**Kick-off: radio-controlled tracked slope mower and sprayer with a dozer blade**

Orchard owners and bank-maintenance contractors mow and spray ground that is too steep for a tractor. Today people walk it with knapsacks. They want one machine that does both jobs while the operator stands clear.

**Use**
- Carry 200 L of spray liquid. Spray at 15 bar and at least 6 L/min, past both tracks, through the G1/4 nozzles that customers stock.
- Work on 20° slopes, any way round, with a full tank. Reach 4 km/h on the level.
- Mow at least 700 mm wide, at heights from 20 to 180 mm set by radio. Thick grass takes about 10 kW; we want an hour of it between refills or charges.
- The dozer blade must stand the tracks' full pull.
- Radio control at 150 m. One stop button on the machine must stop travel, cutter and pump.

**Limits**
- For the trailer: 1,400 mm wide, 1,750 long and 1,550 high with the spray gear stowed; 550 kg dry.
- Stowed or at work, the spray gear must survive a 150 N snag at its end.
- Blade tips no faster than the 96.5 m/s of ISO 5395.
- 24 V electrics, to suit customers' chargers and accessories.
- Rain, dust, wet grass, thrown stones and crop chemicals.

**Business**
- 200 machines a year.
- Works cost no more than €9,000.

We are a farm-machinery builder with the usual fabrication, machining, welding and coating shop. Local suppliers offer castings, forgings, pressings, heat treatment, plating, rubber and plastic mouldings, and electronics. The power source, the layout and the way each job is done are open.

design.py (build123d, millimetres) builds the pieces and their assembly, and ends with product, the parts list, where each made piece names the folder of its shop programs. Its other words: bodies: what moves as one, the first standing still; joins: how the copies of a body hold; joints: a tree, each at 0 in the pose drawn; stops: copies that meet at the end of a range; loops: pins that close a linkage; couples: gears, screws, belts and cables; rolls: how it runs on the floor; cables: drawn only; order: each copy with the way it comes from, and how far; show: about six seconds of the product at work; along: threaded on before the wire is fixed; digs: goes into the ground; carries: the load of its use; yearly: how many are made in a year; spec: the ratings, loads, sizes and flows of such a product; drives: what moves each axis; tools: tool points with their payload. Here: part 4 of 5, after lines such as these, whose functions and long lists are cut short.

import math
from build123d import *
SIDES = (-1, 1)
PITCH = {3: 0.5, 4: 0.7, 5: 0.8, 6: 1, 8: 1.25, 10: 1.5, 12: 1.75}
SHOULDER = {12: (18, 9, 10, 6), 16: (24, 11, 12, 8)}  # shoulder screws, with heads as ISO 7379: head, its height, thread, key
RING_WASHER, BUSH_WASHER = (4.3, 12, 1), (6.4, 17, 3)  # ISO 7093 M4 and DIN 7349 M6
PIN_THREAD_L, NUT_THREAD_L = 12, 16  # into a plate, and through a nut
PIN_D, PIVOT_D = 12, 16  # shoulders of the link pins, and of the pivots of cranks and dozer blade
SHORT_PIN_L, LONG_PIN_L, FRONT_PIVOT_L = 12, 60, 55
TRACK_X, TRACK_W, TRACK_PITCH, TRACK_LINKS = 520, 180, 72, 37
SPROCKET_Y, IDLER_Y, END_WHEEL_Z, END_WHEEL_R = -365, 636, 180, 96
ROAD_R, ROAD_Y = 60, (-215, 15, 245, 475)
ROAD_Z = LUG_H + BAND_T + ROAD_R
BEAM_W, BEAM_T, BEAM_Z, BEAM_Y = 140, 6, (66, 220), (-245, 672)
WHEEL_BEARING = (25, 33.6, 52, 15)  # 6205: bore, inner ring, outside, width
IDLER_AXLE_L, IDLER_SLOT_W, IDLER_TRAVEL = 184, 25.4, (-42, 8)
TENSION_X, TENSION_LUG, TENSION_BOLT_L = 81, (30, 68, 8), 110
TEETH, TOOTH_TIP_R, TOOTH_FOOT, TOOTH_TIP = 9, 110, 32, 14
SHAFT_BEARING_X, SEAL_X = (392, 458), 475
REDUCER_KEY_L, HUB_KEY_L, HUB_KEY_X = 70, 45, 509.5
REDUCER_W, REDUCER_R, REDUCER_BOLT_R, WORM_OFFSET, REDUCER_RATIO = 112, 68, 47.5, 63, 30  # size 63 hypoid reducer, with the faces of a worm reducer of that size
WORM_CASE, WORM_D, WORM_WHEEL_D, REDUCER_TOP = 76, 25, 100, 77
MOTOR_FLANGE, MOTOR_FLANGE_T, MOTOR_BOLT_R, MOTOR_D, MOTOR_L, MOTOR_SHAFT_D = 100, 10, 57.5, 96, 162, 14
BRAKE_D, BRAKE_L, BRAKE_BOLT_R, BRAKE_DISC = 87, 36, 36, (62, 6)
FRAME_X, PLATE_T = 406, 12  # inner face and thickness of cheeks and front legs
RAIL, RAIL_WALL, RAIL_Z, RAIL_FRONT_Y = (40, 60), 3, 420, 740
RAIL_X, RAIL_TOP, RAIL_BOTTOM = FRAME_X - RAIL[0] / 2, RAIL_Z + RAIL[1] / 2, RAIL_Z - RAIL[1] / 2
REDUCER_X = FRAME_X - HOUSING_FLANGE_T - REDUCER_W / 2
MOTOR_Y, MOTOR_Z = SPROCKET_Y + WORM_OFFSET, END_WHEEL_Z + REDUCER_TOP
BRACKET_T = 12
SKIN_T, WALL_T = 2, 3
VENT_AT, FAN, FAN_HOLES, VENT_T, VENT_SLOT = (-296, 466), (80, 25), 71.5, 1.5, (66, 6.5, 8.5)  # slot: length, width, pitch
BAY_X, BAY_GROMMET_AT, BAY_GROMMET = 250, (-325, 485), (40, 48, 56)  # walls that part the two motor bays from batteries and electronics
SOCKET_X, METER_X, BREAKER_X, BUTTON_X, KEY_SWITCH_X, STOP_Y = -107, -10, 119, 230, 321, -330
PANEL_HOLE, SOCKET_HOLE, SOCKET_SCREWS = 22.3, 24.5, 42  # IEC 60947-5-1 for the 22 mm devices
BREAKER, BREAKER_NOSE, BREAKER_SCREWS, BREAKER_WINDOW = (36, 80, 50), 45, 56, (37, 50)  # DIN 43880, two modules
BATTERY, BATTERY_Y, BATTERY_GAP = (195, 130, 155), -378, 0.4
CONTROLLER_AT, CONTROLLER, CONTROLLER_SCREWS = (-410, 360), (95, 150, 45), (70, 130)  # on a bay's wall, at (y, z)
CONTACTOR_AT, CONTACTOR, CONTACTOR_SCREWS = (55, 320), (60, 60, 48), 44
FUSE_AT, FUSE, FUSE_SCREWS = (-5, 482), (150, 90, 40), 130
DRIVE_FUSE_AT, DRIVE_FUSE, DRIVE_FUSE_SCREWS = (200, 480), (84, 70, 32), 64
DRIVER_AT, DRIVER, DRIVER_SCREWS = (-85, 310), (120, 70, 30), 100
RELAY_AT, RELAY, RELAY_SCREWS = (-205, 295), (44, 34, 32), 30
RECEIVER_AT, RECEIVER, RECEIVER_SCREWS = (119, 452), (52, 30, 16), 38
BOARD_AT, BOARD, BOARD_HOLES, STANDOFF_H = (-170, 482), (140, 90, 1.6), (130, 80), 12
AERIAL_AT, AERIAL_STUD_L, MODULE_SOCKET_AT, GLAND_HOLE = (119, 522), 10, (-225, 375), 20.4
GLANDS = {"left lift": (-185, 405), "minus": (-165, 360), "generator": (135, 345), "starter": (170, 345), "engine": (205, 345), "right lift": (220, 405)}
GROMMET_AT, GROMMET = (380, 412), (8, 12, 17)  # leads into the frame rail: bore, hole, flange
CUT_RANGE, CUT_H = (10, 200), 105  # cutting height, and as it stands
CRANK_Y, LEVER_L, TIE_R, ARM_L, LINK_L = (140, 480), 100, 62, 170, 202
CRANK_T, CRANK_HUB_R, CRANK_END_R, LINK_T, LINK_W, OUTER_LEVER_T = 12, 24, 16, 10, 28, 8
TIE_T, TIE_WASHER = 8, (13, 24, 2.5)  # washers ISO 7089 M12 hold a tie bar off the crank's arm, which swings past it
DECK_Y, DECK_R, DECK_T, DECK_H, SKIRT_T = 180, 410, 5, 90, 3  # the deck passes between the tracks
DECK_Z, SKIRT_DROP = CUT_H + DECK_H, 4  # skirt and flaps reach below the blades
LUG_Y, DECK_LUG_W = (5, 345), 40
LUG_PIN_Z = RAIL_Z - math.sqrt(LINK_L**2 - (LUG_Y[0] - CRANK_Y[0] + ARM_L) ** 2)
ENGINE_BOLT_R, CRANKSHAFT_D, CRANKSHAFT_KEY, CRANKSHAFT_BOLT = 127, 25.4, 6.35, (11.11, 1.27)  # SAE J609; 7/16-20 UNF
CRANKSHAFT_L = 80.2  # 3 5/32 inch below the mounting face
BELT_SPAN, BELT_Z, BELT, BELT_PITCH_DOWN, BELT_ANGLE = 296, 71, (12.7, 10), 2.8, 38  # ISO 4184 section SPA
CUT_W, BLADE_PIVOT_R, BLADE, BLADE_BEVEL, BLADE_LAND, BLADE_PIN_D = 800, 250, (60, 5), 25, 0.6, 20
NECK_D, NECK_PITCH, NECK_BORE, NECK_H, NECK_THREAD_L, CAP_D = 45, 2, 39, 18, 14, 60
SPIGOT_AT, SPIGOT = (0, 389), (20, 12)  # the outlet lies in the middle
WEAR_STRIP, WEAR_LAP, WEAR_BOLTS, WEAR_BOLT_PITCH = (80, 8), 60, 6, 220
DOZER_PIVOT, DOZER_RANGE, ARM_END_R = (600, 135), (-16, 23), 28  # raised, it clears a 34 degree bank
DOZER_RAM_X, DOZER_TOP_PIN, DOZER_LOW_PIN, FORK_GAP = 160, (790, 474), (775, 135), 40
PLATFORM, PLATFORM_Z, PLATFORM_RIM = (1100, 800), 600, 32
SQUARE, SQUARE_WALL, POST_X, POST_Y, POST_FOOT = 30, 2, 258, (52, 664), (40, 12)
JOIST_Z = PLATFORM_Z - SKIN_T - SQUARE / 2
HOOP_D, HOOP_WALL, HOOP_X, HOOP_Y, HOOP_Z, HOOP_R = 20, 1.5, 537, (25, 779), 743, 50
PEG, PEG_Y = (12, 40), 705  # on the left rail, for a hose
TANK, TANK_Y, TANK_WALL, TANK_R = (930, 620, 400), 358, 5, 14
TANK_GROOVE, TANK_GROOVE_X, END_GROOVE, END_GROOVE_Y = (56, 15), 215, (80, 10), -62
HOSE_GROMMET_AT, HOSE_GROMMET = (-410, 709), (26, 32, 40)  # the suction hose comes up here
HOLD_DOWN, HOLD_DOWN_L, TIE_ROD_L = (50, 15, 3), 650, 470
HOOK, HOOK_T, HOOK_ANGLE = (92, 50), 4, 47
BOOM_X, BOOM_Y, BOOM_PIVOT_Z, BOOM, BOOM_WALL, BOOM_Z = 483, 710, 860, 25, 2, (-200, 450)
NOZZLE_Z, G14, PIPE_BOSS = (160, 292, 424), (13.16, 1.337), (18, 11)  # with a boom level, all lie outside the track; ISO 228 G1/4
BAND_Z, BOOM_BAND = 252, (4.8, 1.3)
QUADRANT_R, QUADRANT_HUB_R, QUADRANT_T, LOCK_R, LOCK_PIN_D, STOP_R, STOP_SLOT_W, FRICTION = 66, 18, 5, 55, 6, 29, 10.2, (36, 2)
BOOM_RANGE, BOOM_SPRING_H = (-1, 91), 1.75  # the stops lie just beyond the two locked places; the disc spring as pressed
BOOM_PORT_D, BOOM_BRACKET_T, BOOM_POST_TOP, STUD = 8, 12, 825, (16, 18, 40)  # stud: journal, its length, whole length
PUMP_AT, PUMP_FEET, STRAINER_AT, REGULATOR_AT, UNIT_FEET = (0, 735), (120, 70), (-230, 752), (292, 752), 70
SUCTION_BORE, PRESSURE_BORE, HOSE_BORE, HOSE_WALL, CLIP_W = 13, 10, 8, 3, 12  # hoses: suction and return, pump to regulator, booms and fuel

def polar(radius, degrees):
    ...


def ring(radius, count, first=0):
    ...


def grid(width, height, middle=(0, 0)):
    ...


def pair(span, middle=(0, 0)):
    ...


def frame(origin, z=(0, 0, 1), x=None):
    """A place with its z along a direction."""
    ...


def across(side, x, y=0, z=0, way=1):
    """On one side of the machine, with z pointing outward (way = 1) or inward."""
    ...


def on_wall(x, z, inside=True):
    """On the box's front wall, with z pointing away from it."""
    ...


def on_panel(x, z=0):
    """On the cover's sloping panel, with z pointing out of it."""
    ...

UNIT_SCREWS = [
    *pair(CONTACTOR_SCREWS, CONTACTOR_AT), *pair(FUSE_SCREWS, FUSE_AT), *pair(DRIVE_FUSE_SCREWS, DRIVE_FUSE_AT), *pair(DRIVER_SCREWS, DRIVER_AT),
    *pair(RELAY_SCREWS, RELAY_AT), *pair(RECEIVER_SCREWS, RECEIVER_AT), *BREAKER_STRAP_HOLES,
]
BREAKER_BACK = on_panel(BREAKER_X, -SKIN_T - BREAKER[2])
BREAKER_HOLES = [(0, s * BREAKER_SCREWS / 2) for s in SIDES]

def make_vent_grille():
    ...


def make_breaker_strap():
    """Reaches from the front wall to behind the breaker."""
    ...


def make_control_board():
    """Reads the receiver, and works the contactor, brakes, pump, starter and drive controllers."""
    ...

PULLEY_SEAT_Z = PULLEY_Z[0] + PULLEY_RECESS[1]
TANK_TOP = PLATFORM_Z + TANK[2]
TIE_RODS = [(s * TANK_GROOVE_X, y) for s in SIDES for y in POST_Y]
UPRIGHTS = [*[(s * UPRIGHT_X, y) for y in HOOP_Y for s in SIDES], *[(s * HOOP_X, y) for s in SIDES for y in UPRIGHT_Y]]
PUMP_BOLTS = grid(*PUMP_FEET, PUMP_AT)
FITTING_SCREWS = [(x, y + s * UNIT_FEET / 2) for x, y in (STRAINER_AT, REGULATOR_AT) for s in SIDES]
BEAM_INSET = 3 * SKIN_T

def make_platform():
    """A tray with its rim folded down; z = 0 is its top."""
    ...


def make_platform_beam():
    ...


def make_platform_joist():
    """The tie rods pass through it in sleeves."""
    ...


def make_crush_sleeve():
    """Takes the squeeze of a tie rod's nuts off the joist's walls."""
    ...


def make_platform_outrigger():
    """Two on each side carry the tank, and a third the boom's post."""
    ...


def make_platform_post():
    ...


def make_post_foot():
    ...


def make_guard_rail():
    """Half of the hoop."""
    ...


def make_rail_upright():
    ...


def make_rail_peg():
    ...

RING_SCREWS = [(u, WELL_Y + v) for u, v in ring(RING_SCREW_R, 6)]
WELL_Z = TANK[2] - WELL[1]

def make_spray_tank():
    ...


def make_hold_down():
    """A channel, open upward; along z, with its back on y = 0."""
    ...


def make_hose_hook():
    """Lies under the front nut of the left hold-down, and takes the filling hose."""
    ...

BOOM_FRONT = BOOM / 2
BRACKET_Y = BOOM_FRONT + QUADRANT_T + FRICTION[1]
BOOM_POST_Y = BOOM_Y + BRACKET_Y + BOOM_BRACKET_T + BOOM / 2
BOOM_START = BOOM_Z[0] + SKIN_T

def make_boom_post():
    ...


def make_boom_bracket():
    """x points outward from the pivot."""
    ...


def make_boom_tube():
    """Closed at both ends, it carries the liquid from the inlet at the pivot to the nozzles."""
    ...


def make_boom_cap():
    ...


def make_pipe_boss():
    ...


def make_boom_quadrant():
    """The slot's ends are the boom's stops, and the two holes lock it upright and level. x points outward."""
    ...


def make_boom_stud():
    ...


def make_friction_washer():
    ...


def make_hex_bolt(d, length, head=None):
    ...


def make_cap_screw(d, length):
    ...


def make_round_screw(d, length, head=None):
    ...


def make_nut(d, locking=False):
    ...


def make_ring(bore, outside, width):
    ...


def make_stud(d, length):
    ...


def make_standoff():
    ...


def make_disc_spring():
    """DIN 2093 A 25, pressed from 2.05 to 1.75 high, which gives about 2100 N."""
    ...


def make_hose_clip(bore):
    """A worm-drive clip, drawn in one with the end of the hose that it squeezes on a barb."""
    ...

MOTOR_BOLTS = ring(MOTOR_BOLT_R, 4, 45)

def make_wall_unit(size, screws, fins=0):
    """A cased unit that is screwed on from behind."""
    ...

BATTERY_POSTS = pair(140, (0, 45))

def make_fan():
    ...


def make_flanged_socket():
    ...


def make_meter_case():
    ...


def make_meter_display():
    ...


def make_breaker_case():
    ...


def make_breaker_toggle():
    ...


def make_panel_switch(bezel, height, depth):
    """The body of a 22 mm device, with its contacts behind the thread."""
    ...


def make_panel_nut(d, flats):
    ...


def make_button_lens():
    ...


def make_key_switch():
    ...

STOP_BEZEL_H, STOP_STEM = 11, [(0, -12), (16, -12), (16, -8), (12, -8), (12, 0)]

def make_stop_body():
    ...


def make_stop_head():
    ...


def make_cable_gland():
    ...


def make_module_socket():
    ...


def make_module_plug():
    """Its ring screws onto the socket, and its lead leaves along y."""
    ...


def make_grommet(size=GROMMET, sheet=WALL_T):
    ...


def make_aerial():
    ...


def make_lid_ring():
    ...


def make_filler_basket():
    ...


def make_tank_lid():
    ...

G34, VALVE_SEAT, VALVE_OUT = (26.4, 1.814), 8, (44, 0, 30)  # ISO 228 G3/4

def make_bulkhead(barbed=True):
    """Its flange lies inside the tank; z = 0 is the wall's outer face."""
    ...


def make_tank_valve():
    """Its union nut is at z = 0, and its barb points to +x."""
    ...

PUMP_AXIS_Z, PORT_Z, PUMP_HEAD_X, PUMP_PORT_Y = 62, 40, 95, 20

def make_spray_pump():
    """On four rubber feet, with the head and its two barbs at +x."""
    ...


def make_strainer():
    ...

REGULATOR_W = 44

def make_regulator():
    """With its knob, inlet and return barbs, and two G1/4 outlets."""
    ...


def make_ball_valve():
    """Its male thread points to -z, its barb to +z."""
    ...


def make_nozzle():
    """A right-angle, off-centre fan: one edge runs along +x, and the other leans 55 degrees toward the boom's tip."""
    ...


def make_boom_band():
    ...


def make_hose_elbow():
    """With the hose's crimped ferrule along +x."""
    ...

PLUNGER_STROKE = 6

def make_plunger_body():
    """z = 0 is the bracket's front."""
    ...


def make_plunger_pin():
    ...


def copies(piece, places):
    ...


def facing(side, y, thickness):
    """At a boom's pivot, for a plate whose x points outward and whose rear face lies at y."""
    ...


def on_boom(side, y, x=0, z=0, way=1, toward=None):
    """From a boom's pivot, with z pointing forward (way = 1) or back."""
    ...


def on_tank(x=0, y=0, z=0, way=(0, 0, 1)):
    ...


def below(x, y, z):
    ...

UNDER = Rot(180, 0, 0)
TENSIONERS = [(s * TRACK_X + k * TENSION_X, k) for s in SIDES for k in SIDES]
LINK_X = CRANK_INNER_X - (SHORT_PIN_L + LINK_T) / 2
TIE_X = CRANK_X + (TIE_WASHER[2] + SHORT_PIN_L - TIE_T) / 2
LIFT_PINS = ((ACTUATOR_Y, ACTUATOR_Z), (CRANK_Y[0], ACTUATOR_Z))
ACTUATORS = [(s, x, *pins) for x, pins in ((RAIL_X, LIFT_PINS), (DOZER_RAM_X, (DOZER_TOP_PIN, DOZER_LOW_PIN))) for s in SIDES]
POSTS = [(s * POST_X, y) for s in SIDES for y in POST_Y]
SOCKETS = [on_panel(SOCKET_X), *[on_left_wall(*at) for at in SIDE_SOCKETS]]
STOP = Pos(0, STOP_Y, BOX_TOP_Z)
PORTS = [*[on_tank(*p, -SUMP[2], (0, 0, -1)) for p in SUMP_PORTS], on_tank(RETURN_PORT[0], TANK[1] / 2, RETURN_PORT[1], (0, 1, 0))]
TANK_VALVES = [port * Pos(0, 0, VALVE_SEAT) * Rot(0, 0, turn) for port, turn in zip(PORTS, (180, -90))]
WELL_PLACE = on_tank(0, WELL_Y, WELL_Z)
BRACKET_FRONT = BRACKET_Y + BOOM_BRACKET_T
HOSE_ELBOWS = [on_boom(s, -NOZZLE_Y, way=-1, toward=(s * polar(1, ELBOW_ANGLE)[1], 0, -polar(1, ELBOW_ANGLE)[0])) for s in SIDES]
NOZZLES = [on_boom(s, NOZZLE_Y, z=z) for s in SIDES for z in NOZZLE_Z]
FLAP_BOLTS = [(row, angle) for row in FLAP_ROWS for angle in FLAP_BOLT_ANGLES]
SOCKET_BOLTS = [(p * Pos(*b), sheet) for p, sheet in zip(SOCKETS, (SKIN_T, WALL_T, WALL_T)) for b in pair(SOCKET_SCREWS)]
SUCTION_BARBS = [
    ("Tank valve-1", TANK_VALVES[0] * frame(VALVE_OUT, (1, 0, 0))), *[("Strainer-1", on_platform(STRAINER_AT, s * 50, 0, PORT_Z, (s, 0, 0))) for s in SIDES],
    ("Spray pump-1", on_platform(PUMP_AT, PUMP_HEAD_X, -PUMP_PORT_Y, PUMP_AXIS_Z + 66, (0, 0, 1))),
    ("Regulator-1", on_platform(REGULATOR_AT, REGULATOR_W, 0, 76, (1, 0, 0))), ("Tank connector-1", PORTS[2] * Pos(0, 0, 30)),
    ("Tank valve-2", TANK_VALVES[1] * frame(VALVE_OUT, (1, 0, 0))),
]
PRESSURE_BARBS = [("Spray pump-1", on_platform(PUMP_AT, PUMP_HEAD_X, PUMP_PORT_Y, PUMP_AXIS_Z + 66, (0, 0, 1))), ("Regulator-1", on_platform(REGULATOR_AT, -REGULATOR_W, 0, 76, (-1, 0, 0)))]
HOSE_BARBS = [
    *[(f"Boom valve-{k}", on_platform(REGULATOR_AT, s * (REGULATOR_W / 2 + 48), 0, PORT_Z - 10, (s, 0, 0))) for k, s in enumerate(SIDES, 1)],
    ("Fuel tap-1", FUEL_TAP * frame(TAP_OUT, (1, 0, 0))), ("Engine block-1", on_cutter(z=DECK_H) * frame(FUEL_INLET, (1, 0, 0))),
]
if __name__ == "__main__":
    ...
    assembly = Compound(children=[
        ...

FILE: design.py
        on_wall(*CONTACTOR_AT) * make_wall_unit(CONTACTOR, pair(CONTACTOR_SCREWS)),  # Main contactor-1
        on_wall(*FUSE_AT) * make_wall_unit(FUSE, pair(FUSE_SCREWS)),  # Fuse block-1
        on_wall(*DRIVE_FUSE_AT) * make_wall_unit(DRIVE_FUSE, pair(DRIVE_FUSE_SCREWS)),  # Drive fuse block-1
        on_wall(*DRIVER_AT) * make_wall_unit(DRIVER, pair(DRIVER_SCREWS), 9),  # Actuator driver-1
        on_wall(*RELAY_AT) * make_wall_unit(RELAY, pair(RELAY_SCREWS)),  # Pump relay-1
        on_wall(*RECEIVER_AT) * make_wall_unit(RECEIVER, pair(RECEIVER_SCREWS)),  # Radio receiver-1
        *copies(make_round_screw(4, 10), [on_wall(*p, False) for p in UNIT_SCREWS]),  # Unit screw
        on_wall(*AERIAL_AT, False) * make_aerial(),  # Aerial-1
        on_wall(*AERIAL_AT) * make_nut(6),  # Aerial nut-1
        *copies(make_standoff(), [on_wall(*p) for p in grid(*BOARD_HOLES, BOARD_AT)]),  # Standoff
        on_wall(*BOARD_AT) * Pos(0, 0, STANDOFF_H) * make_control_board(),  # Control board-1
        *copies(make_round_screw(3, 6), [on_wall(*p) * Pos(0, 0, STANDOFF_H + BOARD[2]) for p in grid(*BOARD_HOLES, BOARD_AT)]),  # Board screw
        *copies(make_cable_gland(), [on_wall(*p, False) for p in GLANDS.values()]),  # Cable gland
        on_wall(*MODULE_SOCKET_AT, False) * make_module_socket(),  # Module socket-1
        on_wall(*MODULE_SOCKET_AT, False) * make_module_plug(),  # Module plug-1
        *copies(make_panel_nut(20, 24), [on_wall(*p) for p in (*GLANDS.values(), MODULE_SOCKET_AT)]),  # Gland nut
        *copies(make_grommet(), [on_wall(s * GROMMET_AT[0], GROMMET_AT[1]) for s in SIDES]),  # Grommet
        *copies(make_grommet(BAY_GROMMET), [across(s, BAY_X, *BAY_GROMMET_AT, -1) for s in SIDES]),  # Bay grommet
        *copies(make_fan(), [across(s, FRAME_X - WALL_T - FAN[1], *VENT_AT) for s in SIDES]),  # Fan
        *copies(make_vent_grille(), [across(s, FRAME_X, *VENT_AT) for s in SIDES]),  # Vent grille
        *copies(make_round_screw(4, 16), [across(s, FRAME_X + VENT_T, *p) for s in SIDES for p in grid(FAN_HOLES, FAN_HOLES, VENT_AT)]),  # Fan screw
        *copies(make_flanged_socket(), SOCKETS),  # Power socket
        *copies(make_round_screw(3, 10), [p * Pos(0, 0, 3) for p, _ in SOCKET_BOLTS]),  # Socket screw
        *copies(make_nut(3, True), [p * Pos(0, 0, -sheet) * UNDER for p, sheet in SOCKET_BOLTS]),  # Socket nut
        on_panel(METER_X) * make_meter_case(),  # Meter case-1
        on_panel(METER_X) * make_meter_display(),  # Meter display-1
        on_panel(BREAKER_X) * make_breaker_case(),  # Breaker case-1
        on_panel(BREAKER_X) * make_breaker_toggle(),  # Breaker toggle-1
        Location() * make_breaker_strap(),  # Breaker strap-1
        *copies(make_round_screw(4, 10), [BREAKER_BACK * Pos(*p, -WALL_T) * UNDER for p in BREAKER_HOLES]),  # Breaker screw
        on_panel(BUTTON_X) * make_panel_switch(26, 2, 36),  # Start button body-1
        on_panel(BUTTON_X, 2) * make_button_lens(),  # Start button lens-1
        on_panel(KEY_SWITCH_X) * make_key_switch(),  # Key switch-1
        STOP * make_ring(PANEL_HOLE, 60, 1.5),  # Stop collar-1
        STOP * Pos(0, 0, 1.5) * make_stop_body(),  # Stop button body-1
        STOP * Pos(0, 0, 1.5 + STOP_BEZEL_H) * make_stop_head(),  # Stop button head-1
        *copies(make_panel_nut(22, 26), [p * Pos(0, 0, -SKIN_T) * UNDER for p in (on_panel(BUTTON_X), on_panel(KEY_SWITCH_X), STOP)]),  # Panel nut
        # platform
        Pos(0, 0, PLATFORM_Z) * make_platform(),  # Platform-1
        *copies(make_platform_beam(), [frame((s * POST_X, BEAM_INSET, JOIST_Z), (0, 1, 0)) for s in SIDES]),  # Platform beam
        *copies(make_platform_joist(), [frame((SQUARE / 2 - POST_X, y, JOIST_Z), (1, 0, 0)) for y in POST_Y]),  # Platform joist
        *copies(make_crush_sleeve(), [Pos(*p, JOIST_Z - SQUARE / 2) for p in TIE_RODS]),  # Crush sleeve
        *copies(make_platform_outrigger(), [across(s, POST_X + SQUARE / 2, y, JOIST_Z) for s in SIDES for y in (*POST_Y, BOOM_POST_Y)]),  # Platform outrigger
        *copies(make_platform_post(), [Pos(*p, RAIL_BOTTOM + POST_FOOT[1]) for p in POSTS]),  # Platform post
        *copies(make_post_foot(), [Pos(*p, RAIL_BOTTOM) for p in POSTS]),  # Post foot
        *copies(make_hex_bolt(12, 25), [below(*p, RAIL_BOTTOM - BRACKET_T) for p in POSTS]),  # Post bolt
        *copies(make_rail_upright(), [Pos(*p, PLATFORM_Z) for p in UPRIGHTS]),  # Rail upright
        *copies(make_guard_rail(), [Pos(0, sum(HOOP_Y) / 2, HOOP_Z) * Rot(0, 0, a) for a in (180, 0)]),  # Guard rail
        across(-1, HOOP_X + HOOP_D / 2, PEG_Y, HOOP_Z) * make_rail_peg(),  # Rail peg-1
        Pos(*HOSE_GROMMET_AT, PLATFORM_Z) * make_grommet(HOSE_GROMMET, SKIN_T),  # Hose grommet-1
        # tank
        on_tank() * make_spray_tank(),  # Spray tank-1
        WELL_PLACE * make_lid_ring(),  # Lid ring-1
        WELL_PLACE * make_filler_basket(),  # Filler basket-1
        WELL_PLACE * make_tank_lid(),  # Tank lid-1
        *copies(make_round_screw(4, 16, (8, 3.1, 2.5)), [on_tank(*p, WELL_Z + 4) for p in RING_SCREWS]),  # Ring screw
        *copies(make_ring(*RING_WASHER), [on_tank(*p, WELL_Z - TANK_WALL) * UNDER for p in RING_SCREWS]),  # Ring washer
        *copies(make_nut(4, True), [on_tank(*p, WELL_Z - TANK_WALL - RING_WASHER[2]) * UNDER for p in RING_SCREWS]),  # Ring nut
        PORTS[0] * make_bulkhead(False),  # Tank outlet-1
        PORTS[2] * make_bulkhead(),  # Tank connector-1
        PORTS[1] * make_bulkhead(False),  # Tank drain-1
        *copies(make_panel_nut(G34[0], 34), PORTS),  # Connector nut
        *copies(make_tank_valve(), TANK_VALVES),  # Tank valve
        *copies(make_hold_down(), [on_tank(s * TANK_GROOVE_X, 0, TANK[2], (0, -1, 0)) for s in SIDES]),  # Hold-down bar
        Pos(*TIE_RODS[1], TANK_TOP + HOLD_DOWN[2]) * make_hose_hook(),  # Hose hook-1
        *copies(make_stud(10, TIE_ROD_L), [Pos(*p, TANK_TOP + 24) for p in TIE_RODS]),  # Tie rod
        *copies(make_nut(10), [place for p in TIE_RODS for place in (Pos(*p, PLATFORM_Z), below(*p, JOIST_Z - SQUARE / 2))]),  # Rod nut
        *copies(make_nut(10, True), [Pos(*p, TANK_TOP + HOLD_DOWN[2] + HOOK_T * (p == TIE_RODS[1])) for p in TIE_RODS]),  # Hold-down nut
        # pump and fittings
        Pos(*PUMP_AT, PLATFORM_Z) * make_spray_pump(),  # Spray pump-1
        Pos(*STRAINER_AT, PLATFORM_Z) * make_strainer(),  # Strainer-1
        Pos(*REGULATOR_AT, PLATFORM_Z) * make_regulator(),  # Regulator-1
        *copies(make_ball_valve(), [frame((REGULATOR_AT[0] + s * REGULATOR_W / 2, REGULATOR_AT[1], PLATFORM_Z + PORT_Z - 10), (s, 0, 0), (0, 0, 1)) for s in SIDES]),  # Boom valve

        *copies(make_cap_screw(5, 25), [below(*p, PLATFORM_Z - SKIN_T) for p in PUMP_BOLTS]),  # Pump screw
        *copies(make_cap_screw(5, 16), [below(*p, PLATFORM_Z - SKIN_T) for p in FITTING_SCREWS]),  # Fitting screw
        *copies(make_nut(5, True), [*[Pos(*p, PLATFORM_Z + 13) for p in PUMP_BOLTS], *[Pos(*p, PLATFORM_Z + 4) for p in FITTING_SCREWS]]),  # Pump nut
        *copies(make_hose_clip(SUCTION_BORE), [p for _, p in SUCTION_BARBS]),  # Suction clip
        *copies(make_hose_clip(PRESSURE_BORE), [p for _, p in PRESSURE_BARBS]),  # Pressure clip
        *copies(make_hose_clip(HOSE_BORE), [p for _, p in HOSE_BARBS]),  # Hose clip
        # booms
        *copies(make_boom_post(), [Pos(s * BOOM_X, BOOM_POST_Y, PLATFORM_Z) for s in SIDES]),  # Boom post
        *copies(make_boom_bracket(), [facing(s, BRACKET_Y, BOOM_BRACKET_T) for s in SIDES]),  # Boom bracket
        *copies(make_boom_tube(), [Pos(s * BOOM_X, BOOM_Y, BOOM_PIVOT_Z + BOOM_START) for s in SIDES]),  # Boom tube
        *copies(make_boom_cap(), [Pos(s * BOOM_X, BOOM_Y, BOOM_PIVOT_Z + z) for s in SIDES for z in (BOOM_Z[0], BOOM_Z[1] - SKIN_T)]),  # Boom cap
        *copies(make_pipe_boss(), [p for s in SIDES for p in (on_boom(s, -BOOM_FRONT, way=-1), *[on_boom(s, BOOM_FRONT, z=z) for z in NOZZLE_Z])]),  # Pipe boss
        *copies(make_boom_quadrant(), [facing(s, BOOM_FRONT, QUADRANT_T) for s in SIDES]),  # Boom quadrant
        *copies(make_boom_stud(), [on_boom(s, BOOM_FRONT) for s in SIDES]),  # Boom stud
        *copies(make_friction_washer(), [on_boom(s, BOOM_FRONT + QUADRANT_T) for s in SIDES]),  # Friction washer
        *copies(make_disc_spring(), [on_boom(s, BRACKET_FRONT) for s in SIDES]),  # Disc spring
        *copies(make_nut(12, True), [on_boom(s, BRACKET_FRONT + BOOM_SPRING_H) for s in SIDES]),  # Boom nut
        *copies(make_cap_screw(6, 10), [on_boom(s, BRACKET_Y, -STOP_R, way=-1) for s in SIDES]),  # Stop screw
        *copies(make_plunger_body(), [on_boom(s, BRACKET_FRONT, -LOCK_R) for s in SIDES]),  # Plunger body
        *copies(make_plunger_pin(), [on_boom(s, BRACKET_FRONT, -LOCK_R) for s in SIDES]),  # Plunger pin
        *copies(make_nozzle(), NOZZLES),  # Nozzle
        *copies(make_boom_band(), [Pos(s * BOOM_X, BOOM_Y, BOOM_PIVOT_Z + BAND_Z) for s in SIDES]),  # Boom band
        *copies(make_hose_elbow(), HOSE_ELBOWS),  # Hose elbow
    ])


# ---------------------------------------------------------------- the product

S235, S355, C45, STAINLESS = "mild steel S235", "structural steel S355", "steel C45", "stainless steel 304"
BLACK, ZINC = "#34363b paint", "zinc steel"
HANDS = (("left", -1, 1), ("right", 1, 2))  # name, side, copy


def made(material, finish, *names):
    return {name: {"folder": name.lower().replace(" ", "_").replace("-", "_"), "material": material, "finish": finish} for name in names}


def standard(size, *names, finish=ZINC):
    return {name: {"bought": size, "finish": finish} for name in names}


def unit(sold_as, *parts):
    """A bought unit; each part is (name, material, finish, grams, threads ...)."""
    return {name: {"bought": sold_as, "material": material, "finish": finish, "grams": grams, **({"threads": list(threads)} if threads else {})} for name, material, finish, grams, *threads in parts}


def thread(male, d, start, end, pitch=None):
    along = lambda p: [0, 0, p] if isinstance(p, (int, float)) else list(p)
    return {"male": male, "d": d, "pitch": pitch or PITCH[d], "from": along(start), "to": along(end)}


def tapped(d, points, start, end):
    return [thread(False, d, (*p, start), (*p, end)) for p in points]


def shoulder_screw(d, length, *names, thread_l=PIN_THREAD_L):
    size = SHOULDER[d][2]
    grams = round(0.0062 * (d * d * length + SHOULDER[d][0] ** 2 * SHOULDER[d][1] + size * size * thread_l))
    return unit(f"socket shoulder screw {d} x {length}, thread M{size} x {thread_l}, grade 12.9", *[(name, "steel", ZINC, grams, thread(True, size, 0, -thread_l)) for name in names])


def wall_unit(name, sold_as, finish, grams, screws):
    return unit(sold_as, (name, "aluminium" if "aluminium" in finish else "PA6-GF30 V0", finish, grams, *tapped(4, screws, 0, 10)))


def c(name, *numbers):
    """The names of copies."""
    return [f"{name}-{n}" for n in numbers or (1,)]


def run(name, count, k=1):
    """The k-th set of so many copies."""
    return c(name, *range(count * (k - 1) + 1, count * k + 1))


def each(k, *names):
    """Copy k of several pieces."""
    return [f"{name}-{k}" for name in names]


pieces = {
    **made(S355, BLACK, "Frame cheek", "Front leg", "Guide bracket", "Corner bracket", "Beam side", "Beam top"),
    **made(S235, BLACK, "Frame rail", "Cross member", "Pivot sleeve", "Actuator tab", "Ram lug", "Fuel pad"),
    **made(S235, BLACK, "Front wall", "Box floor", "Left box side", "Right box side", "Bay wall", "Cover strip", "Battery tray", "Gear guard", "Box cover", "Vent grille"),
    **made(S235, BLACK, "Beam boss", "Tension lug", "Road wheel", "Idler hub", "Idler disc", "Bearing housing", "Bell crank", "Outer lever", "Tie bar", "Drop link"),
    **made(S235, BLACK, "Deck plate", "Deck skirt", "Deck lug", "Post socket", "Deck rib", "Hood roof", "Hood cheek", "Hood lip", "Belt cover", "Cover boss"),
    **made(S235, BLACK, "Dozer blade", "Push arm", "Blade rib", "Torque tube"),
    **made(S235, BLACK, "Fuel tank shell", "Fuel tank front", "Filler neck", "Fuel spigot", "Fuel baffle", "Fuel bracket"),
    **made(S235, BLACK, "Platform", "Platform beam", "Platform joist", "Crush sleeve", "Platform outrigger", "Platform post", "Post foot", "Rail upright", "Guard rail", "Rail peg", "Hold-down bar", "Hose hook", "Boom post", "Boom bracket"),
    **made(S235, ZINC, "Wheel spacer", "Bearing spacer", "Bridge spacer"), **made(C45, ZINC, "End washer"),
    **made(S235, ZINC, "Battery strap", "Breaker strap", "Flap clamp", "Bush housing"),
    **made(C45, ZINC, "Road axle", "Idler axle", "Sprocket hub", "Blade hub", "Generator pulley"),
    **made(C45, "chrome", "Guide post", "Seal sleeve"),
    **made("wear steel 450 HB", BLACK, "Sprocket", "Carrier bar", "Wear strip"),
    **made("alloy steel 42CrMo4", BLACK, "Swing blade"), **made("alloy steel 42CrMo4", ZINC, "Drive shaft"),
    **made(STAINLESS, BLACK, "Boom tube", "Boom cap", "Pipe boss", "Boom quadrant", "Boom stud"),
    **made("acetal (POM)", "black plastic", "Guide bush", "Friction washer"),
    **made("rubber NR", "black rubber", "Debris flap", "Rear flap"),
    **made("HDPE", "#3c3d45 plastic", "Spray tank"),
    **made("FR4", "green", "Control board"),
    # every screw that has no lock nut is set in medium threadlocker, and every G1/4 thread in pipe sealant
    **standard("ISO4017 M6x10", "Guard bolt", "Fuel tank bolt"), **standard("ISO4017 M6x20", "Flap bolt"), **standard("ISO4017 M10x90", "Bridge bolt"),
    **standard("ISO4017 M8x20", "Belt cover bolt"), **standard("ISO4017 M10x12", "Cheek bolt"), **standard("ISO4017 M8x45", "Reducer bolt"),
    **standard("ISO4017 M10x25", "End bolt", "Engine bolt", "Bar bolt", "Strip bolt"), **standard("ISO4017 M10x30", "Sprocket bolt"), **standard(f"ISO4017 M10x{TENSION_BOLT_L}", "Tension bolt"),
    **standard("ISO4017 M12x25", "Axle bolt", "Guide bolt", "Post bolt"), **standard("ISO4017 M12x30", "Beam bolt"),
    **standard("ISO4762 M4x45", "Brake screw"), **standard("ISO4762 M5x16", "Fitting screw"), **standard("ISO4762 M5x25", "Pump screw"),
    **standard("ISO4762 M6x10", "Stop screw", "Strap screw"), **standard("ISO4762 M6x20", "Motor screw"), **standard("ISO4762 M6x25", "Bush screw"),
    **standard("ISO7380 M4x10", "Unit screw", "Controller screw", "Breaker screw"), **standard("ISO7380 M4x16", "Fan screw"), **standard("ISO7380 M6x12", "Cover screw"),
    **standard("ISO7045 M3x6", "Board screw"), **standard("ISO7045 M3x10", "Socket screw"),
    **standard("ISO7045 M4x16", "Ring screw", finish="stainless steel"), **standard("ISO10511 M4", "Ring nut", finish="stainless steel"),
    **standard("ISO10511 M3", "Socket nut"), **standard("ISO7040 M6", "Flap nut"), **standard("ISO4032 M6", "Aerial nut"),
    **standard("ISO7040 M5", "Pump nut"), **standard("ISO7040 M8", "Generator nut"),
    **standard("ISO7040 M10", "Fork nut", "Hold-down nut", "Bridge nut", "Strip nut"), **standard("ISO7040 M12", "Blade nut", "Boom nut"), **standard("ISO4032 M10", "Rod nut", "Tension nut"),
    **standard("ISO7089 M12", "Tie washer"), **standard("ISO7089 M16", "Pivot washer"), **standard("CLINCH M6", "Clinch nut", "Box nut"), **standard(f"ROD M10x{TIE_ROD_L}", "Tie rod", finish="blackened steel"),
    **shoulder_screw(PIN_D, SHORT_PIN_L, "Crank pin", "Deck pin"), **shoulder_screw(PIN_D, LONG_PIN_L, "Lever pin"), **shoulder_screw(PIN_D, LONG_PIN_L, "Fork pin", thread_l=NUT_THREAD_L),
    **shoulder_screw(PIVOT_D, LONG_PIN_L, "Rear crank pivot"), **shoulder_screw(PIVOT_D, FRONT_PIVOT_L, "Front crank pivot"), **shoulder_screw(PIVOT_D, SHORT_PIN_L, "Dozer pivot"),
    **unit("heavy washer DIN 7349 M6, 17 x 3", ("Bush washer", "steel", ZINC, 5)),
    **unit("large washer ISO7093 M4, 12 x 1, A2", ("Ring washer", "stainless steel", "stainless steel", 1)),
    **unit("ribbed plug for 60 x 40 x 3 tube, with an 8 mm cable hole", ("Rail plug", "LDPE", "black plastic", 13)),
    **unit("self-adhesive EPDM foam pad 40 x 40 x 10", ("Battery pad", "foam", "black rubber", 2)),
    **unit("worm-drive hose clip 16 to 25", ("Suction clip", "stainless steel", "stainless steel", 14)),
    **unit("worm-drive hose clip 12 to 20", ("Pressure clip", "stainless steel", "stainless steel", 12)),
    **unit("worm-drive hose clip 10 to 16", ("Hose clip", "stainless steel", "stainless steel", 11)),
    **unit("ball bearing 6205-2RS, 25 x 52 x 15", ("Wheel bearing inner ring", "bearing steel", "steel", 45), ("Wheel bearing outer ring", "bearing steel", "steel", 83)),
    **unit("ball bearing 6006-2RS, 30 x 55 x 13", ("Shaft bearing inner ring", "bearing steel", "steel", 40), ("Shaft bearing outer ring", "bearing steel", "steel", 76)),
    **unit("internal circlip DIN 472 55 x 2", ("Circlip", "spring steel", "blackened steel", 8)),
    **unit("shaft seal DIN 3760 A 35 x 47 x 7", ("Shaft seal", "rubber NBR", "black rubber", 12)),
    **unit(f"parallel key DIN 6885 A 8 x 7 x {REDUCER_KEY_L}", ("Reducer key", C45, "steel", 30)),
    **unit(f"parallel key DIN 6885 A 8 x 7 x {HUB_KEY_L}", ("Hub key", C45, "steel", 19)),
    **unit("flanged bronze bush 16 x 18 x 17", ("Pivot bush", "bronze", "bronze", 9)),
    **unit("hexagon bolt 7/16-20 UNF x 1 1/4, grade 8", ("Crankshaft bolt", "steel", ZINC, 35, thread(True, CRANKSHAFT_BOLT[0], 0, -31.75, CRANKSHAFT_BOLT[1]))),
    **unit("mower blade shoulder bolt 20 x 6, M12, grade 10.9", ("Blade bolt", "steel", ZINC, 62, thread(True, 12, 0, 28))),
    **unit("carriage bolt DIN 603 M8 x 25, grade 8.8", ("Generator bolt", "steel", ZINC, 17, thread(True, 8, -DECK_T, -25))),
    **unit("cable tie 4.8 x 120", ("Boom band", "PA6", "black plastic", 1)),
    **unit("self-adhesive EPDM foam strip 10 x 6", ("Cover seal", "foam", "black rubber", 8)),
    **unit("hexagon standoff M3 x 12, male and female", ("Standoff", "brass", "brass", 2, thread(True, 3, 0, -6), thread(False, 3, STANDOFF_H, STANDOFF_H - 8))),
    **unit("disc spring DIN 2093 A 25 x 12.2 x 1.5", ("Disc spring", "spring steel", ZINC, 4)),
    **unit("rubber track 180 x 72 x 37 with steel cords and cores", ("Rubber track", "rubber", "#3a3a3a rubber", 21000)),
    **unit(
        "hypoid reducer size 63, 30:1, 200 N m, 92 % efficient, 25 mm hollow shaft",
        ("Reducer case", "aluminium", "dark grey paint", 3500, *[t for s in SIDES for t in tapped(8, ring(REDUCER_BOLT_R, 4, 45), s * REDUCER_W / 2, s * (REDUCER_W / 2 - 18))],
         *[thread(False, 6, (WORM_OFFSET + u, REDUCER_TOP, v), (WORM_OFFSET + u, REDUCER_TOP - MOTOR_FLANGE_T - 4, v)) for u, v in MOTOR_BOLTS]),
        ("Reducer wheel", "hardened steel", "steel", 2100), ("Reducer worm", "hardened steel", "steel", 600),
    ),
    **unit(
        "brushless motor 24 V 2 kW, 6.4 N m at 3000 rpm, 12.5 N m peak, 4000 rpm at most on 28 V, with Hall sensors",
        ("Motor stator", "aluminium and steel", "black paint", 4400, *tapped(4, ring(BRAKE_BOLT_R, 3, 90), MOTOR_L, MOTOR_L - 14)), ("Motor rotor", "steel", "steel", 1800),
    ),
    **unit("spring-applied holding brake 6 N m, 24 V 20 W, bore 14", ("Brake coil", "steel", ZINC, 820), ("Brake disc", "steel with linings", "black plastic", 80)),
    **unit(
        "electric linear actuator 24 V 4 A, 2500 N, 8 mm/s, stroke 120, self-locking to 6000 N, with Hall encoder and adjustable limit switches",
        ("Actuator tube", "aluminium", "aluminium", 600), ("Actuator gear case", "PA6-GF30", "dark grey plastic", 300), ("Actuator motor", "steel", "#c9cbd4 paint", 550), ("Actuator rod", "stainless steel", "chrome", 400),
    ),
    **unit(
        "petrol engine: twin-cylinder four-stroke motor, vertical shaft, 764 cc, 27 hp, with shielded silencer, fuel pump and filter, 24 V starter, start relay and run relay",
        ("Engine block", "aluminium", "dark grey paint", 29000, *tapped(10, ring(ENGINE_BOLT_R, 4, 45), 0, 26)), ("Engine shroud", "PA6-GF30", "black plastic", 2500),
        ("Engine silencer", "steel", "black paint", 3000), ("Engine heat shield", "aluminised steel", "aluminium", 400), ("Engine dipstick", "PA6", "#e0a81e plastic", 50),
        ("Engine crankshaft", "steel", "blackened steel", 11000, thread(False, CRANKSHAFT_BOLT[0], -CRANKSHAFT_L, 32 - CRANKSHAFT_L, CRANKSHAFT_BOLT[1])),
    ),
    **unit(
        "permanent-magnet generator 28 V 3.5 kW with regulator",
        ("Generator stator", "aluminium and steel", "aluminium", 6800), ("Generator rotor", "steel", "steel", 3700, thread(False, 10, PULLEY_SEAT_Z + 1 - DECK_H, PULLEY_SEAT_Z + 27 - DECK_H)),
    ),
    "V-belt": {"bought": "raw-edge cogged narrow V-belt XPA 932, 12.7 x 10", "material": "rubber", "finish": "black rubber", "grams": 103},
    **unit("fuel cap M45 x 2 with seal, breather and roll-over valve", ("Fuel cap", "aluminium", "#2a9fd0 paint", 80, thread(False, NECK_D, -12, 0, NECK_PITCH))),
    **unit("fuel tap G1/4 with screen and beaded barb for 8 mm hose", ("Fuel tap", "brass", "nickel", 60, thread(True, G14[0], 0, -10, G14[1]))),
    **unit("sealed lead-acid battery 12 V 33 Ah", ("Battery", "lead and ABS", "black plastic", 10000, *tapped(6, BATTERY_POSTS, BATTERY[2] + 8, BATTERY[2] - 4))),
    **unit("battery terminal fuse 58 V 150 A with M6 bolt and boot", ("Battery fuse", "ceramic and copper", "red plastic", 40, thread(True, 6, 0, -9))),
    **wall_unit("Drive controller", "sealed brushless motor controller 24 V, 100 A, 200 A peak, with thermal and low-voltage fold-back", "aluminium", 900, grid(*CONTROLLER_SCREWS)),
    **wall_unit("Main contactor", "DC contactor 24 V coil, 250 A", "black plastic", 400, pair(CONTACTOR_SCREWS)),
    **wall_unit("Fuse block", "fuse block 32 V 250 A with minus bus and lid: contactor 250 A, starter 100 A, pump 25 A, sockets 20 A, controls 5 A", "red plastic", 480, pair(FUSE_SCREWS)),
    **wall_unit("Drive fuse block", "three-way MIDI fuse holder 32 V with bus bar and lid: left drive 125 A, right drive 125 A, actuators 30 A", "red plastic", 160, pair(DRIVE_FUSE_SCREWS)),
    **wall_unit("Actuator driver", "synchronising actuator controller 24 V, two pairs of 8 A channels with Hall inputs and current limits", "aluminium", 250, pair(DRIVER_SCREWS)),
    **wall_unit("Pump relay", "relay 24 V coil, 40 A", "black plastic", 45, pair(RELAY_SCREWS)),
    **wall_unit("Radio receiver", "radio receiver 2.4 GHz, 10 channels, 5 V, 200 m", "black plastic", 20, pair(RECEIVER_SCREWS)),
    **unit("stub aerial 2.4 GHz, M6 stud", ("Aerial", "TPE", "black plastic", 15, thread(True, 6, 0, -AERIAL_STUD_L))),
    **unit("open grommet for a 12 mm hole in 3 mm plate, bore 8", ("Grommet", "rubber EPDM", "black rubber", 1)),
    **unit("open grommet for a 48 mm hole in 3 mm plate, bore 40", ("Bay grommet", "rubber EPDM", "black rubber", 8)),
    **unit("open grommet for a 32 mm hole in 2 mm plate, bore 26", ("Hose grommet", "rubber EPDM", "black rubber", 4)),
    **unit("cable gland M20 x 1.5", ("Cable gland", "PA6", "black plastic", 12, thread(True, 20, 0, -10, 1.5))),
    **unit("sealed two-pole panel socket M20, 30 A", ("Module socket", "PA6", "black plastic", 14, thread(True, 20, 0, -10, 1.5), thread(True, 20, 4, 14, 1.5))),
    **unit("sealed two-pole angled plug with coupling ring and cord grip, 30 A", ("Module plug", "PA6", "black plastic", 22, thread(False, 20, 4, 14, 1.5))),
    **unit("lock nut M20 x 1.5", ("Gland nut", "PA6", "black plastic", 2, thread(False, 20, 0, 5, 1.5))),
    **unit("sealed fan 80 x 25, 24 V 7 W, 115 m3/h, with M4 inserts", ("Fan", "PBT", "black plastic", 110, *tapped(4, grid(FAN_HOLES, FAN_HOLES), 0, FAN[1]))),
    **unit("flanged two-pole socket 24 V 20 A with lid", ("Power socket", "PA6", "black plastic", 25)),
    **unit("battery meter 8 to 70 V, snap-in 48 x 29", ("Meter case", "ABS", "black plastic", 18), ("Meter display", "glass", "#9cc8ee plastic", 3)),
    **unit("two-pole DC circuit breaker 125 A with screw-fixing foot", ("Breaker case", "PA6 V0", "white plastic", 220, *tapped(4, BREAKER_HOLES, -BREAKER[2] - SKIN_T, 10 - BREAKER[2] - SKIN_T)), ("Breaker toggle", "PA6", "#2f6fd0 plastic", 5)),
    **unit("lit push button 22 mm, 24 V, 1 NO", ("Start button body", "stainless steel", "stainless steel", 30, thread(True, 22, 0, -14, 1.5)), ("Start button lens", "PC", "red plastic", 2)),
    **unit("key switch 22 mm, 24 V 5 A", ("Key switch", "zinc", "chrome", 45, thread(True, 22, 0, -14, 1.5))),
    **unit("latching mushroom stop switch for a 22 mm hole, 1 NC, 24 V 6 A, with screw terminals", ("Stop button body", "PA6", "#e8a020 plastic", 42, thread(True, 22, 0, -14, 1.5)), ("Stop button head", "PA6", "red plastic", 14)),
    **unit("emergency stop collar 60 mm", ("Stop collar", "PC", "yellow plastic", 4)),
    **unit("panel nut M22 x 1.5", ("Panel nut", "brass", "nickel", 6, thread(False, 22, 0, 5, 1.5))),
    **unit("tank lid ring 200 mm with gasket", ("Lid ring", "PP", "black plastic", 110, thread(False, 190, 4, -8, 6))),
    **unit("filler basket 180 mm", ("Filler basket", "PP", "white plastic", 130)),
    **unit("tank lid 200 mm with a vent valve that lets air in but no liquid out", ("Tank lid", "PP", "black plastic", 230, thread(True, 190, 4, -8, 6))),
    **unit("tank connector G3/4 with gasket and 13 mm barb", ("Tank connector", "PP", "black plastic", 22, thread(True, G34[0], -TANK_WALL, 12, G34[1]))),
    **unit("tank outlet G3/4 with gasket", ("Tank outlet", "PP", "black plastic", 20, thread(True, G34[0], -TANK_WALL, 20, G34[1]))),
    **unit("tank drain G3/4 with gasket", ("Tank drain", "PP", "black plastic", 20, thread(True, G34[0], -TANK_WALL, 20, G34[1]))),
    **unit("angle ball valve with G3/4 union nut and 13 mm barb", ("Tank valve", "PP", "black plastic", 60, thread(False, G34[0], 0, 12, G34[1]))),
    **unit("back nut G3/4", ("Connector nut", "PP", "black plastic", 4, thread(False, G34[0], 0, 5, G34[1]))),
    **unit("diaphragm pump 24 V 400 W, 8 L/min at 1.5 MPa, on rubber feet", ("Spray pump", "aluminium and steel", "black paint", 4200)),
    **unit("suction strainer 50 mesh, 13 mm barbs", ("Strainer", "PP", "grey plastic", 180)),
    **unit("pressure regulator 0 to 2 MPa with return and two G1/4 outlets", ("Regulator", "brass", "brass", 650, *[thread(False, G14[0], (s * REGULATOR_W / 2, 0, PORT_Z - 10), (s * 8, 0, PORT_Z - 10), G14[1]) for s in SIDES])),
    **unit("mini ball valve G1/4 with 8 mm barb, 3 MPa", ("Boom valve", "brass", "nickel", 70, thread(True, G14[0], 0, -10, G14[1]))),
    **unit("right-angle off-centre fan nozzle G1/4, ceramic tip, 1.2 L/min at 1.5 MPa", ("Nozzle", "brass", "blackened steel", 35, thread(True, G14[0], 0, -9, G14[1]))),
    **unit("swivel hose elbow G1/4 with crimped ferrule", ("Hose elbow", "stainless steel", "stainless steel", 60, thread(True, G14[0], 0, -9, G14[1]))),
    **unit("index plunger M12 x 1.5, hardened pin 6, with rest", ("Plunger body", "steel", "blackened steel", 19, thread(True, 12, 0, -BOOM_BRACKET_T, 1.5)), ("Plunger pin", "hardened steel", "black plastic", 15)),
}
pieces["Idler axle"]["threads"] = [thread(False, 10, (-WHEEL_BEARING[0] / 2, 0, s * TENSION_X), (WHEEL_BEARING[0] / 2, 0, s * TENSION_X)) for s in SIDES]
pieces["Fuel spigot"]["threads"] = [thread(False, G14[0], SPIGOT[1], 0, G14[1])]
pieces["Filler neck"]["threads"] = [thread(True, NECK_D, NECK_H, NECK_H - NECK_THREAD_L, NECK_PITCH)]

# ---- what moves


def lifted(crank):
    """The deck's rise for a turn of the cranks."""
    back, up = polar(ARM_L, crank)
    return RAIL_Z + up - math.sqrt(LINK_L**2 - (LUG_Y[0] - CRANK_Y[0] + back) ** 2) - LUG_PIN_Z


def crank_for(rise):
    return min((k / 20 for k in range(-900, 900)), key=lambda crank: abs(lifted(crank) - rise))


def stroke(fixed, pivot, pin, turn):
    """How far an actuator from a fixed pin extends when the other pin turns about a pivot."""
    moved = Vector(pivot) + (Vector(pin) - Vector(pivot)).rotate(Axis.Z, turn)
    return round((moved - Vector(fixed)).length - math.dist(fixed, pin), 1)


LIFT_RANGE = [h - CUT_H for h in CUT_RANGE]
CRANK_RANGE = [crank_for(rise) for rise in LIFT_RANGE]
LIFT_STROKE = [stroke(LIFT_PINS[0], (CRANK_Y[0], RAIL_Z), LIFT_PINS[1], -a) for a in CRANK_RANGE]
DOZER_STROKE = [stroke(DOZER_TOP_PIN, DOZER_PIVOT, DOZER_LOW_PIN, a) for a in DOZER_RANGE[::-1]]
# With a full tank (680 kg) a 20 degree slope asks 150 N m of each sprocket, and the rated torque climbs 25 degrees.
# The controllers cap the motors at 10 N m, where the tracks slip. Full torque and top speed don't come together: 5 km/h is for level ground
ENGINE_RPM, TOP_SPEED, MOTOR_TORQUE, REDUCER_EFFICIENCY = 2200, 5e6 / 3600, (6.4, 10), 0.92  # 5 km/h in mm/s; rated and peak N m
TRACK_TURN = 360 / (TEETH * TRACK_PITCH)  # degrees of the sprocket for a millimetre of travel
TRACK_TORQUE = [round(torque * REDUCER_RATIO * REDUCER_EFFICIENCY) for torque in MOTOR_TORQUE]
TRACK_PULL = round(2 * TRACK_TORQUE[1] * math.radians(TRACK_TURN) * 1000, -1)  # of both tracks at their peak
FORWARD, UP, DOWN, AHEAD, BACK, RIGHT, LEFT = [-1, 0, 0], [0, 0, 1], [0, 0, -1], [0, 1, 0], [0, -1, 0], [1, 0, 0], [-1, 0, 0]
ACTUATOR = ("Actuator tube", "Actuator gear case", "Actuator motor")
BOOM_NOZZLES = (run("Nozzle", 3), run("Nozzle", 3, 2))
ENGINE = each(1, "Engine block", "Engine shroud", "Engine silencer", "Engine heat shield", "Engine dipstick")

bodies, joints, couples, loops, stops, drives, joins = {"frame": []}, [], [], [], [], [], []


def joint(name, kind, on, at, axis, moved, **more):
    bodies[name] = moved
    joints.append({"name": name, "type": kind, "on": on, "moves": name, "at": list(at), "axis": list(axis), **more})


def join(how, first, *others):
    joins.extend([first, other, how] for other in others)


joint("deck", "slide", "frame", (0, DECK_Y, DECK_Z), UP, [
    *each(1, "Deck plate", "Generator stator", "V-belt", "Belt cover", "Debris flap", "Rear flap"), *ENGINE, "Hose clip-4", *run("Flap bolt", len(FLAP_BOLTS)), *run("Flap nut", len(FLAP_BOLTS)),
    *[n for name in ("Deck skirt", "Hood roof", "Hood lip", "Flap clamp", "Post socket", "Guide post", "Guide bolt", "Cover boss", "Belt cover bolt") for n in run(name, 2)],
    *[n for name in ("Deck lug", "Deck rib", "Hood cheek", "Deck pin", "Engine bolt", "Generator bolt", "Generator nut") for n in run(name, 4)],
], range=LIFT_RANGE)
joint("cutter", "hinge", "deck", (0, DECK_Y, DECK_Z), DOWN, [*each(1, "Engine crankshaft", "Blade hub", "Crankshaft bolt", "Carrier bar"), "End washer-3", *run("Bar bolt", 4), *run("Blade bolt", 2), *run("Blade nut", 2)])
joint("generator", "hinge", "deck", (0, DECK_Y - BELT_SPAN, DECK_Z), DOWN, ["Generator rotor-1", "Generator pulley-1", "End washer-4", "End bolt-3"])
couples.append({"follows": "generator", "drive": "cutter", "between": ["Generator pulley-1", "Blade hub-1"], "belt": "V-belt-1"})
# governed to 2200 rpm, which leaves about 100 rpm of overspeed before the blades' tips reach the 96.5 m/s of ISO 5395
drives.append({"joint": "cutter", "by": ["Engine block-1", "Engine crankshaft-1"], "rated": 50, "peak": 55, "speed": 6 * ENGINE_RPM})
joint("dozer blade", "hinge", "frame", (0, *DOZER_PIVOT), RIGHT, [
    "Dozer blade-1", "Wear strip-1", "Torque tube-1", *run("Strip bolt", WEAR_BOLTS), *run("Strip nut", WEAR_BOLTS), *run("Push arm", 2), *run("Blade rib", 4), *c("Fork pin", 5, 6), *c("Fork nut", 5, 6),
], range=list(DOZER_RANGE))
# deck and dozer blade each hang on two actuators of 2500 N, whose limit switches are set to the range and whose driver keeps each pair within 1 mm by their encoders;
# "by" names the left one, and the ratings are those of the pair at its worst leverage
drives.append({"joint": "deck", "by": each(1, "Actuator tube", "Actuator rod"), "rated": 2700, "peak": 2700, "speed": 13, "brake": True})
drives.append({"joint": "dozer blade", "by": each(3, "Actuator tube", "Actuator rod"), "rated": 750, "peak": 750, "speed": 2.6, "brake": True})

for hand, s, k in HANDS:
    track, x = f"{hand} track", s * TRACK_X
    joint(f"swing blade {k}", "hinge", "cutter", (-s * BLADE_PIVOT_R, DECK_Y, CUT_H + BLADE[1] / 2), DOWN, c("Swing blade", k), holds_by="load")

    # motor, reducer, sprocket
    joint(track, "hinge", "frame", (s * SHAFT_BEARING_X[1], SPROCKET_Y, END_WHEEL_Z), FORWARD, [
        *each(k, "Drive shaft", "Reducer wheel", "Reducer key", "Hub key", "Seal sleeve", "Sprocket hub", "Sprocket", "End washer", "End bolt"), *run("Shaft bearing inner ring", 2, k), *run("Sprocket bolt", 4, k)])
    joint(f"{hand} motor", "hinge", "frame", (s * REDUCER_X, MOTOR_Y, MOTOR_Z), UP, each(k, "Motor rotor", "Reducer worm", "Brake disc"))
    couples.append({"follows": f"{hand} motor", "drive": track, "ratio": REDUCER_RATIO, "between": each(k, "Reducer worm", "Reducer wheel"), "unit": True})
    drives.append({"joint": track, "by": each(k, "Motor stator", "Motor rotor"), "rated": TRACK_TORQUE[0], "peak": TRACK_TORQUE[1], "speed": round(TOP_SPEED * TRACK_TURN), "brake": True})
    join("press", f"Drive shaft-{k}", *run("Shaft bearing inner ring", 2, k))
    join("press", f"Bearing housing-{k}", f"Shaft seal-{k}")
    join("snap", f"Circlip-{k}", f"Bearing housing-{k}")

    # road wheels, idler and its tension bolts
    for n, y in enumerate(ROAD_Y, 4 * k - 3):
        joint(f"road wheel {n}", "hinge", "frame", (x, y, ROAD_Z), FORWARD, [f"Road wheel-{n}", *run("Wheel bearing outer ring", 2, n)])
        couples.append({"follows": f"road wheel {n}", "drive": track, "between": [f"Road wheel-{n}", f"Sprocket-{k}"], "belt": f"Rubber track-{k}"})
        join("press", f"Road wheel-{n}", *run("Wheel bearing outer ring", 2, n))
    slide = f"{hand} idler slide"
    joint(slide, "slide", "frame", (x, IDLER_Y, END_WHEEL_Z), AHEAD, [*each(k, "Idler axle", "Bearing spacer"), *run("Wheel spacer", 2, 8 + k), *run("Wheel bearing inner ring", 2, 8 + k)],
          range=list(IDLER_TRAVEL), after={f"tension nut {n}": 90 for n in (2 * k - 1, 2 * k)})
    stops += [{"joint": slide, "at": end, "between": [f"Idler axle-{k}", f"Beam side-{2 * k}"]} for end in IDLER_TRAVEL]
    joint(f"{hand} idler", "hinge", slide, (x, IDLER_Y, END_WHEEL_Z), FORWARD, [*each(k, "Idler hub", "Idler disc"), *run("Wheel bearing outer ring", 2, 8 + k)])
    couples.append({"follows": f"{hand} idler", "drive": track, "between": each(k, "Idler disc", "Sprocket"), "belt": f"Rubber track-{k}"})
    join("press", f"Idler hub-{k}", *run("Wheel bearing outer ring", 2, 8 + k))
    for n in (2 * k - 1, 2 * k):
        lug = (TENSIONERS[n - 1][0], BEAM_Y[1] + TENSION_LUG[2] / 2, END_WHEEL_Z)
        joint(f"tension bolt {n}", "hinge", "frame", lug, BACK, c("Tension bolt", n), holds_by=each(n, "Tension nut", "Tension lug"))
        joint(f"tension nut {n}", "screw", f"tension bolt {n}", lug, BACK, c("Tension nut", n), range=[0, 90], pitch=PITCH[10])  # jams the bolt against its lug
        stops.append({"joint": f"tension nut {n}", "at": 0, "between": each(n, "Tension nut", "Tension lug")})
        couples.append({"follows": f"tension bolt {n}", "drive": slide, "ratio": 360 / PITCH[10], "between": [f"Tension bolt-{n}", f"Idler axle-{k}"]})

    # actuator, two cranks with their tie bar, and two links down to the deck
    link_x, tie_x = s * (LINK_X + LINK_T / 2), s * (TIE_X + TIE_T / 2)
    rear, front = f"{hand} rear crank", f"{hand} front crank"
    joint(rear, "hinge", "frame", (s * RAIL_X, CRANK_Y[0], RAIL_Z), FORWARD, [*each(2 * k - 1, "Bell crank", "Tie washer"), *each(k, "Outer lever", "Bridge spacer", "Bridge bolt", "Bridge nut", "Rear crank pivot", "Lever pin"), *run("Crank pin", 2, 2 * k - 1)], range=CRANK_RANGE)
    joint(front, "hinge", "frame", (s * RAIL_X, CRANK_Y[1], RAIL_Z), FORWARD, [*each(2 * k, "Bell crank", "Tie washer"), *each(k, "Front crank pivot", "Pivot washer"), *run("Crank pin", 2, 2 * k)], range=CRANK_RANGE)
    joint(f"{hand} tie bar", "hinge", rear, (tie_x, CRANK_Y[0], RAIL_Z + TIE_R), FORWARD, c("Tie bar", k))
    loops.append({"between": [f"{hand} tie bar", front], "at": [tie_x, CRANK_Y[1], RAIL_Z + TIE_R], "axis": RIGHT})
    for n, crank, y, lug in zip((2 * k - 1, 2 * k), (rear, front), CRANK_Y, LUG_Y):
        joint(f"drop link {n}", "hinge", crank, (link_x, y - ARM_L, RAIL_Z), FORWARD, c("Drop link", n))
        loops.append({"between": [f"drop link {n}", "deck"], "at": [link_x, lug, LUG_PIN_Z], "axis": RIGHT})
        join("press", f"Pivot sleeve-{n}", *run("Pivot bush", 2, n))
    for n, use, works, travel in ((k, "lift", rear, LIFT_STROKE), (k + 2, "dozer", "dozer blade", DOZER_STROKE)):
        _, ram_x, start, end = ACTUATORS[n - 1]
        case, rod = f"{hand} {use} actuator", f"{hand} {use} rod"
        joint(case, "hinge", "frame", (s * ram_x, *start), RIGHT, each(n, *ACTUATOR))
        joint(rod, "slide", case, (s * ram_x, *start), Vector(0, end[0] - start[0], end[1] - start[1]).normalized(), c("Actuator rod", n), range=travel)
        loops.append({"between": [rod, works], "at": [s * ram_x, *end], "axis": RIGHT})

    # boom with its index plunger
    boom, plunger = f"{hand} boom", f"{hand} boom lock"
    joint(plunger, "slide", "frame", (s * (BOOM_X - LOCK_R), BOOM_Y + BRACKET_FRONT, BOOM_PIVOT_Z), AHEAD, c("Plunger pin", k), range=[0, PLUNGER_STROKE])
    joint(boom, "hinge", "frame", (s * BOOM_X, BOOM_Y + BRACKET_Y, BOOM_PIVOT_Z), (0, s, 0), [
        *each(k, "Boom tube", "Boom quadrant", "Boom stud", "Disc spring", "Boom nut", "Hose elbow", "Boom band"), *run("Boom cap", 2, k), *run("Pipe boss", 4, k), *BOOM_NOZZLES[k - 1],
    ], range=list(BOOM_RANGE), after={plunger: PLUNGER_STROKE}, holds_by=each(k, "Friction washer", "Boom quadrant"))
    stops += [{"joint": boom, "at": end, "between": each(k, "Boom quadrant", "Stop screw")} for end in BOOM_RANGE]

    join("press", f"Frame rail-{k}", f"Rail plug-{k}")
    join("tie", *each(k, "Boom band", "Boom tube"))

    # MIG welds in the carbon steel, TIG in the booms
    join("weld", f"Frame cheek-{k}", "Front wall-1", "Box floor-1", f"Frame rail-{k}", f"{hand.title()} box side-1")
    join("weld", f"{hand.title()} box side-1", "Front wall-1", "Cover strip-1")
    join("weld", f"Bay wall-{k}", "Front wall-1", "Box floor-1")
    join("weld", f"Frame rail-{k}", "Cross member-1", *each(k, "Front leg", "Actuator tab", "Fuel pad", "Guide bracket", "Corner bracket"), *run("Pivot sleeve", 2, k))
    join("weld", "Cross member-1", f"Corner bracket-{k}", *run("Ram lug", 2, k))
    join("weld", f"Beam side-{2 * k - 1}", f"Beam top-{k}", *run("Beam boss", 6, k), f"Tension lug-{k + 1}")
    join("weld", f"Beam side-{2 * k}", f"Beam top-{k}", f"Tension lug-{3 * k - 2}")
    join("weld", *each(k, "Idler hub", "Idler disc"))
    join("weld", "Deck plate-1", *each(k, "Deck skirt", "Post socket", "Cover boss"), *run("Deck lug", 2, k), *run("Deck rib", 2, k))
    join("weld", f"Post socket-{k}", *run("Deck rib", 2, k))
    join("weld", f"Hood roof-{k}", *each(k, "Deck skirt", "Hood lip"), *run("Hood cheek", 2, k))
    join("weld", f"Deck skirt-{k}", *run("Hood cheek", 2, k))
    for across_blade in ("Dozer blade-1", "Torque tube-1"):
        join("weld", across_blade, f"Push arm-{k}", *run("Blade rib", 2, k))
    join("weld", f"Fuel baffle-{k}", "Fuel tank shell-1", "Fuel tank front-1")
    join("weld", "Platform-1", *each(k, "Platform beam", "Platform joist", "Boom post"), *run("Platform outrigger", 3, k), *run("Rail upright", 4, k))
    join("weld", f"Platform beam-{k}", *run("Platform joist", 2), *run("Platform outrigger", 3, k), *run("Platform post", 2, k))
    join("weld", f"Platform joist-{k}", *c("Crush sleeve", k, k + 2))
    join("weld", f"Guard rail-{k}", *run("Rail upright", 2, k), *c("Rail upright", 4 + k, 6 + k))
    join("weld", *each(k, "Boom post", "Boom bracket"))
    join("weld", f"Boom tube-{k}", f"Boom quadrant-{k}", *run("Boom cap", 2, k), *run("Pipe boss", 4, k))
    join("weld", *each(k, "Boom quadrant", "Boom stud"))

for n in range(1, 5):
    join("weld", *each(n, "Platform post", "Post foot"))
join("weld", "Box floor-1", "Front wall-1", "Battery tray-1")
join("press", "Box cover-1", *run("Clinch nut", 2))
join("glue", "Box cover-1", "Cover seal-1")
join("weld", "Guard rail-2", "Rail peg-1")
join("weld", *run("Guard rail", 2))
join("weld", *run("Deck skirt", 2))
join("weld", "Fuel tank shell-1", "Fuel tank front-1", "Filler neck-1")
join("weld", "Fuel tank front-1", "Fuel spigot-1", *run("Fuel bracket", 2))
join("snap", "Meter case-1", "Box cover-1")
join("press", "Front wall-1", *run("Box nut", 2))
join("press", "Box floor-1", *run("Box nut", 2, 2))
join("glue", "Battery strap-1", *run("Battery pad", 2))
CLIPS = {f"{name}-{n}": barb for name, barbs in (("Suction clip", SUCTION_BARBS), ("Pressure clip", PRESSURE_BARBS), ("Hose clip", HOSE_BARBS)) for n, barb in enumerate(barbs, 1)}
joins += [[clip, owner, "clamp"] for clip, (owner, _) in CLIPS.items()]

# ---- order of assembly


def put(names, way=None, travel=60):
    names = [names] if isinstance(names, str) else list(names)
    return {"put": names, "from": list(way), "travel": travel} if way else {"put": names}


def moved_in(names, *moves):
    return {"put": [names] if isinstance(names, str) else list(names), "path": [list(m) for m in moves]}


def group(name, steps, way=None, travel=60):
    return [{"group": name, "steps": steps}, put("@" + name, way, travel)]


def bearing(kind, n):
    return each(n, f"{kind} bearing inner ring", f"{kind} bearing outer ring")


def both(name):
    return run(name, 2)


def sides(step):
    """A step for each side in turn: step(copy, outward, inward)."""
    return [item for _, s, k in HANDS for item in step(k, [s, 0, 0], [-s, 0, 0])]


def way_of(place):
    return list(Plane(place).z_dir)


def clips(*owners):
    """Each goes onto its barb with its hose."""
    return [put(clip, way_of(place), 20) for clip, (owner, place) in CLIPS.items() if owner in owners]
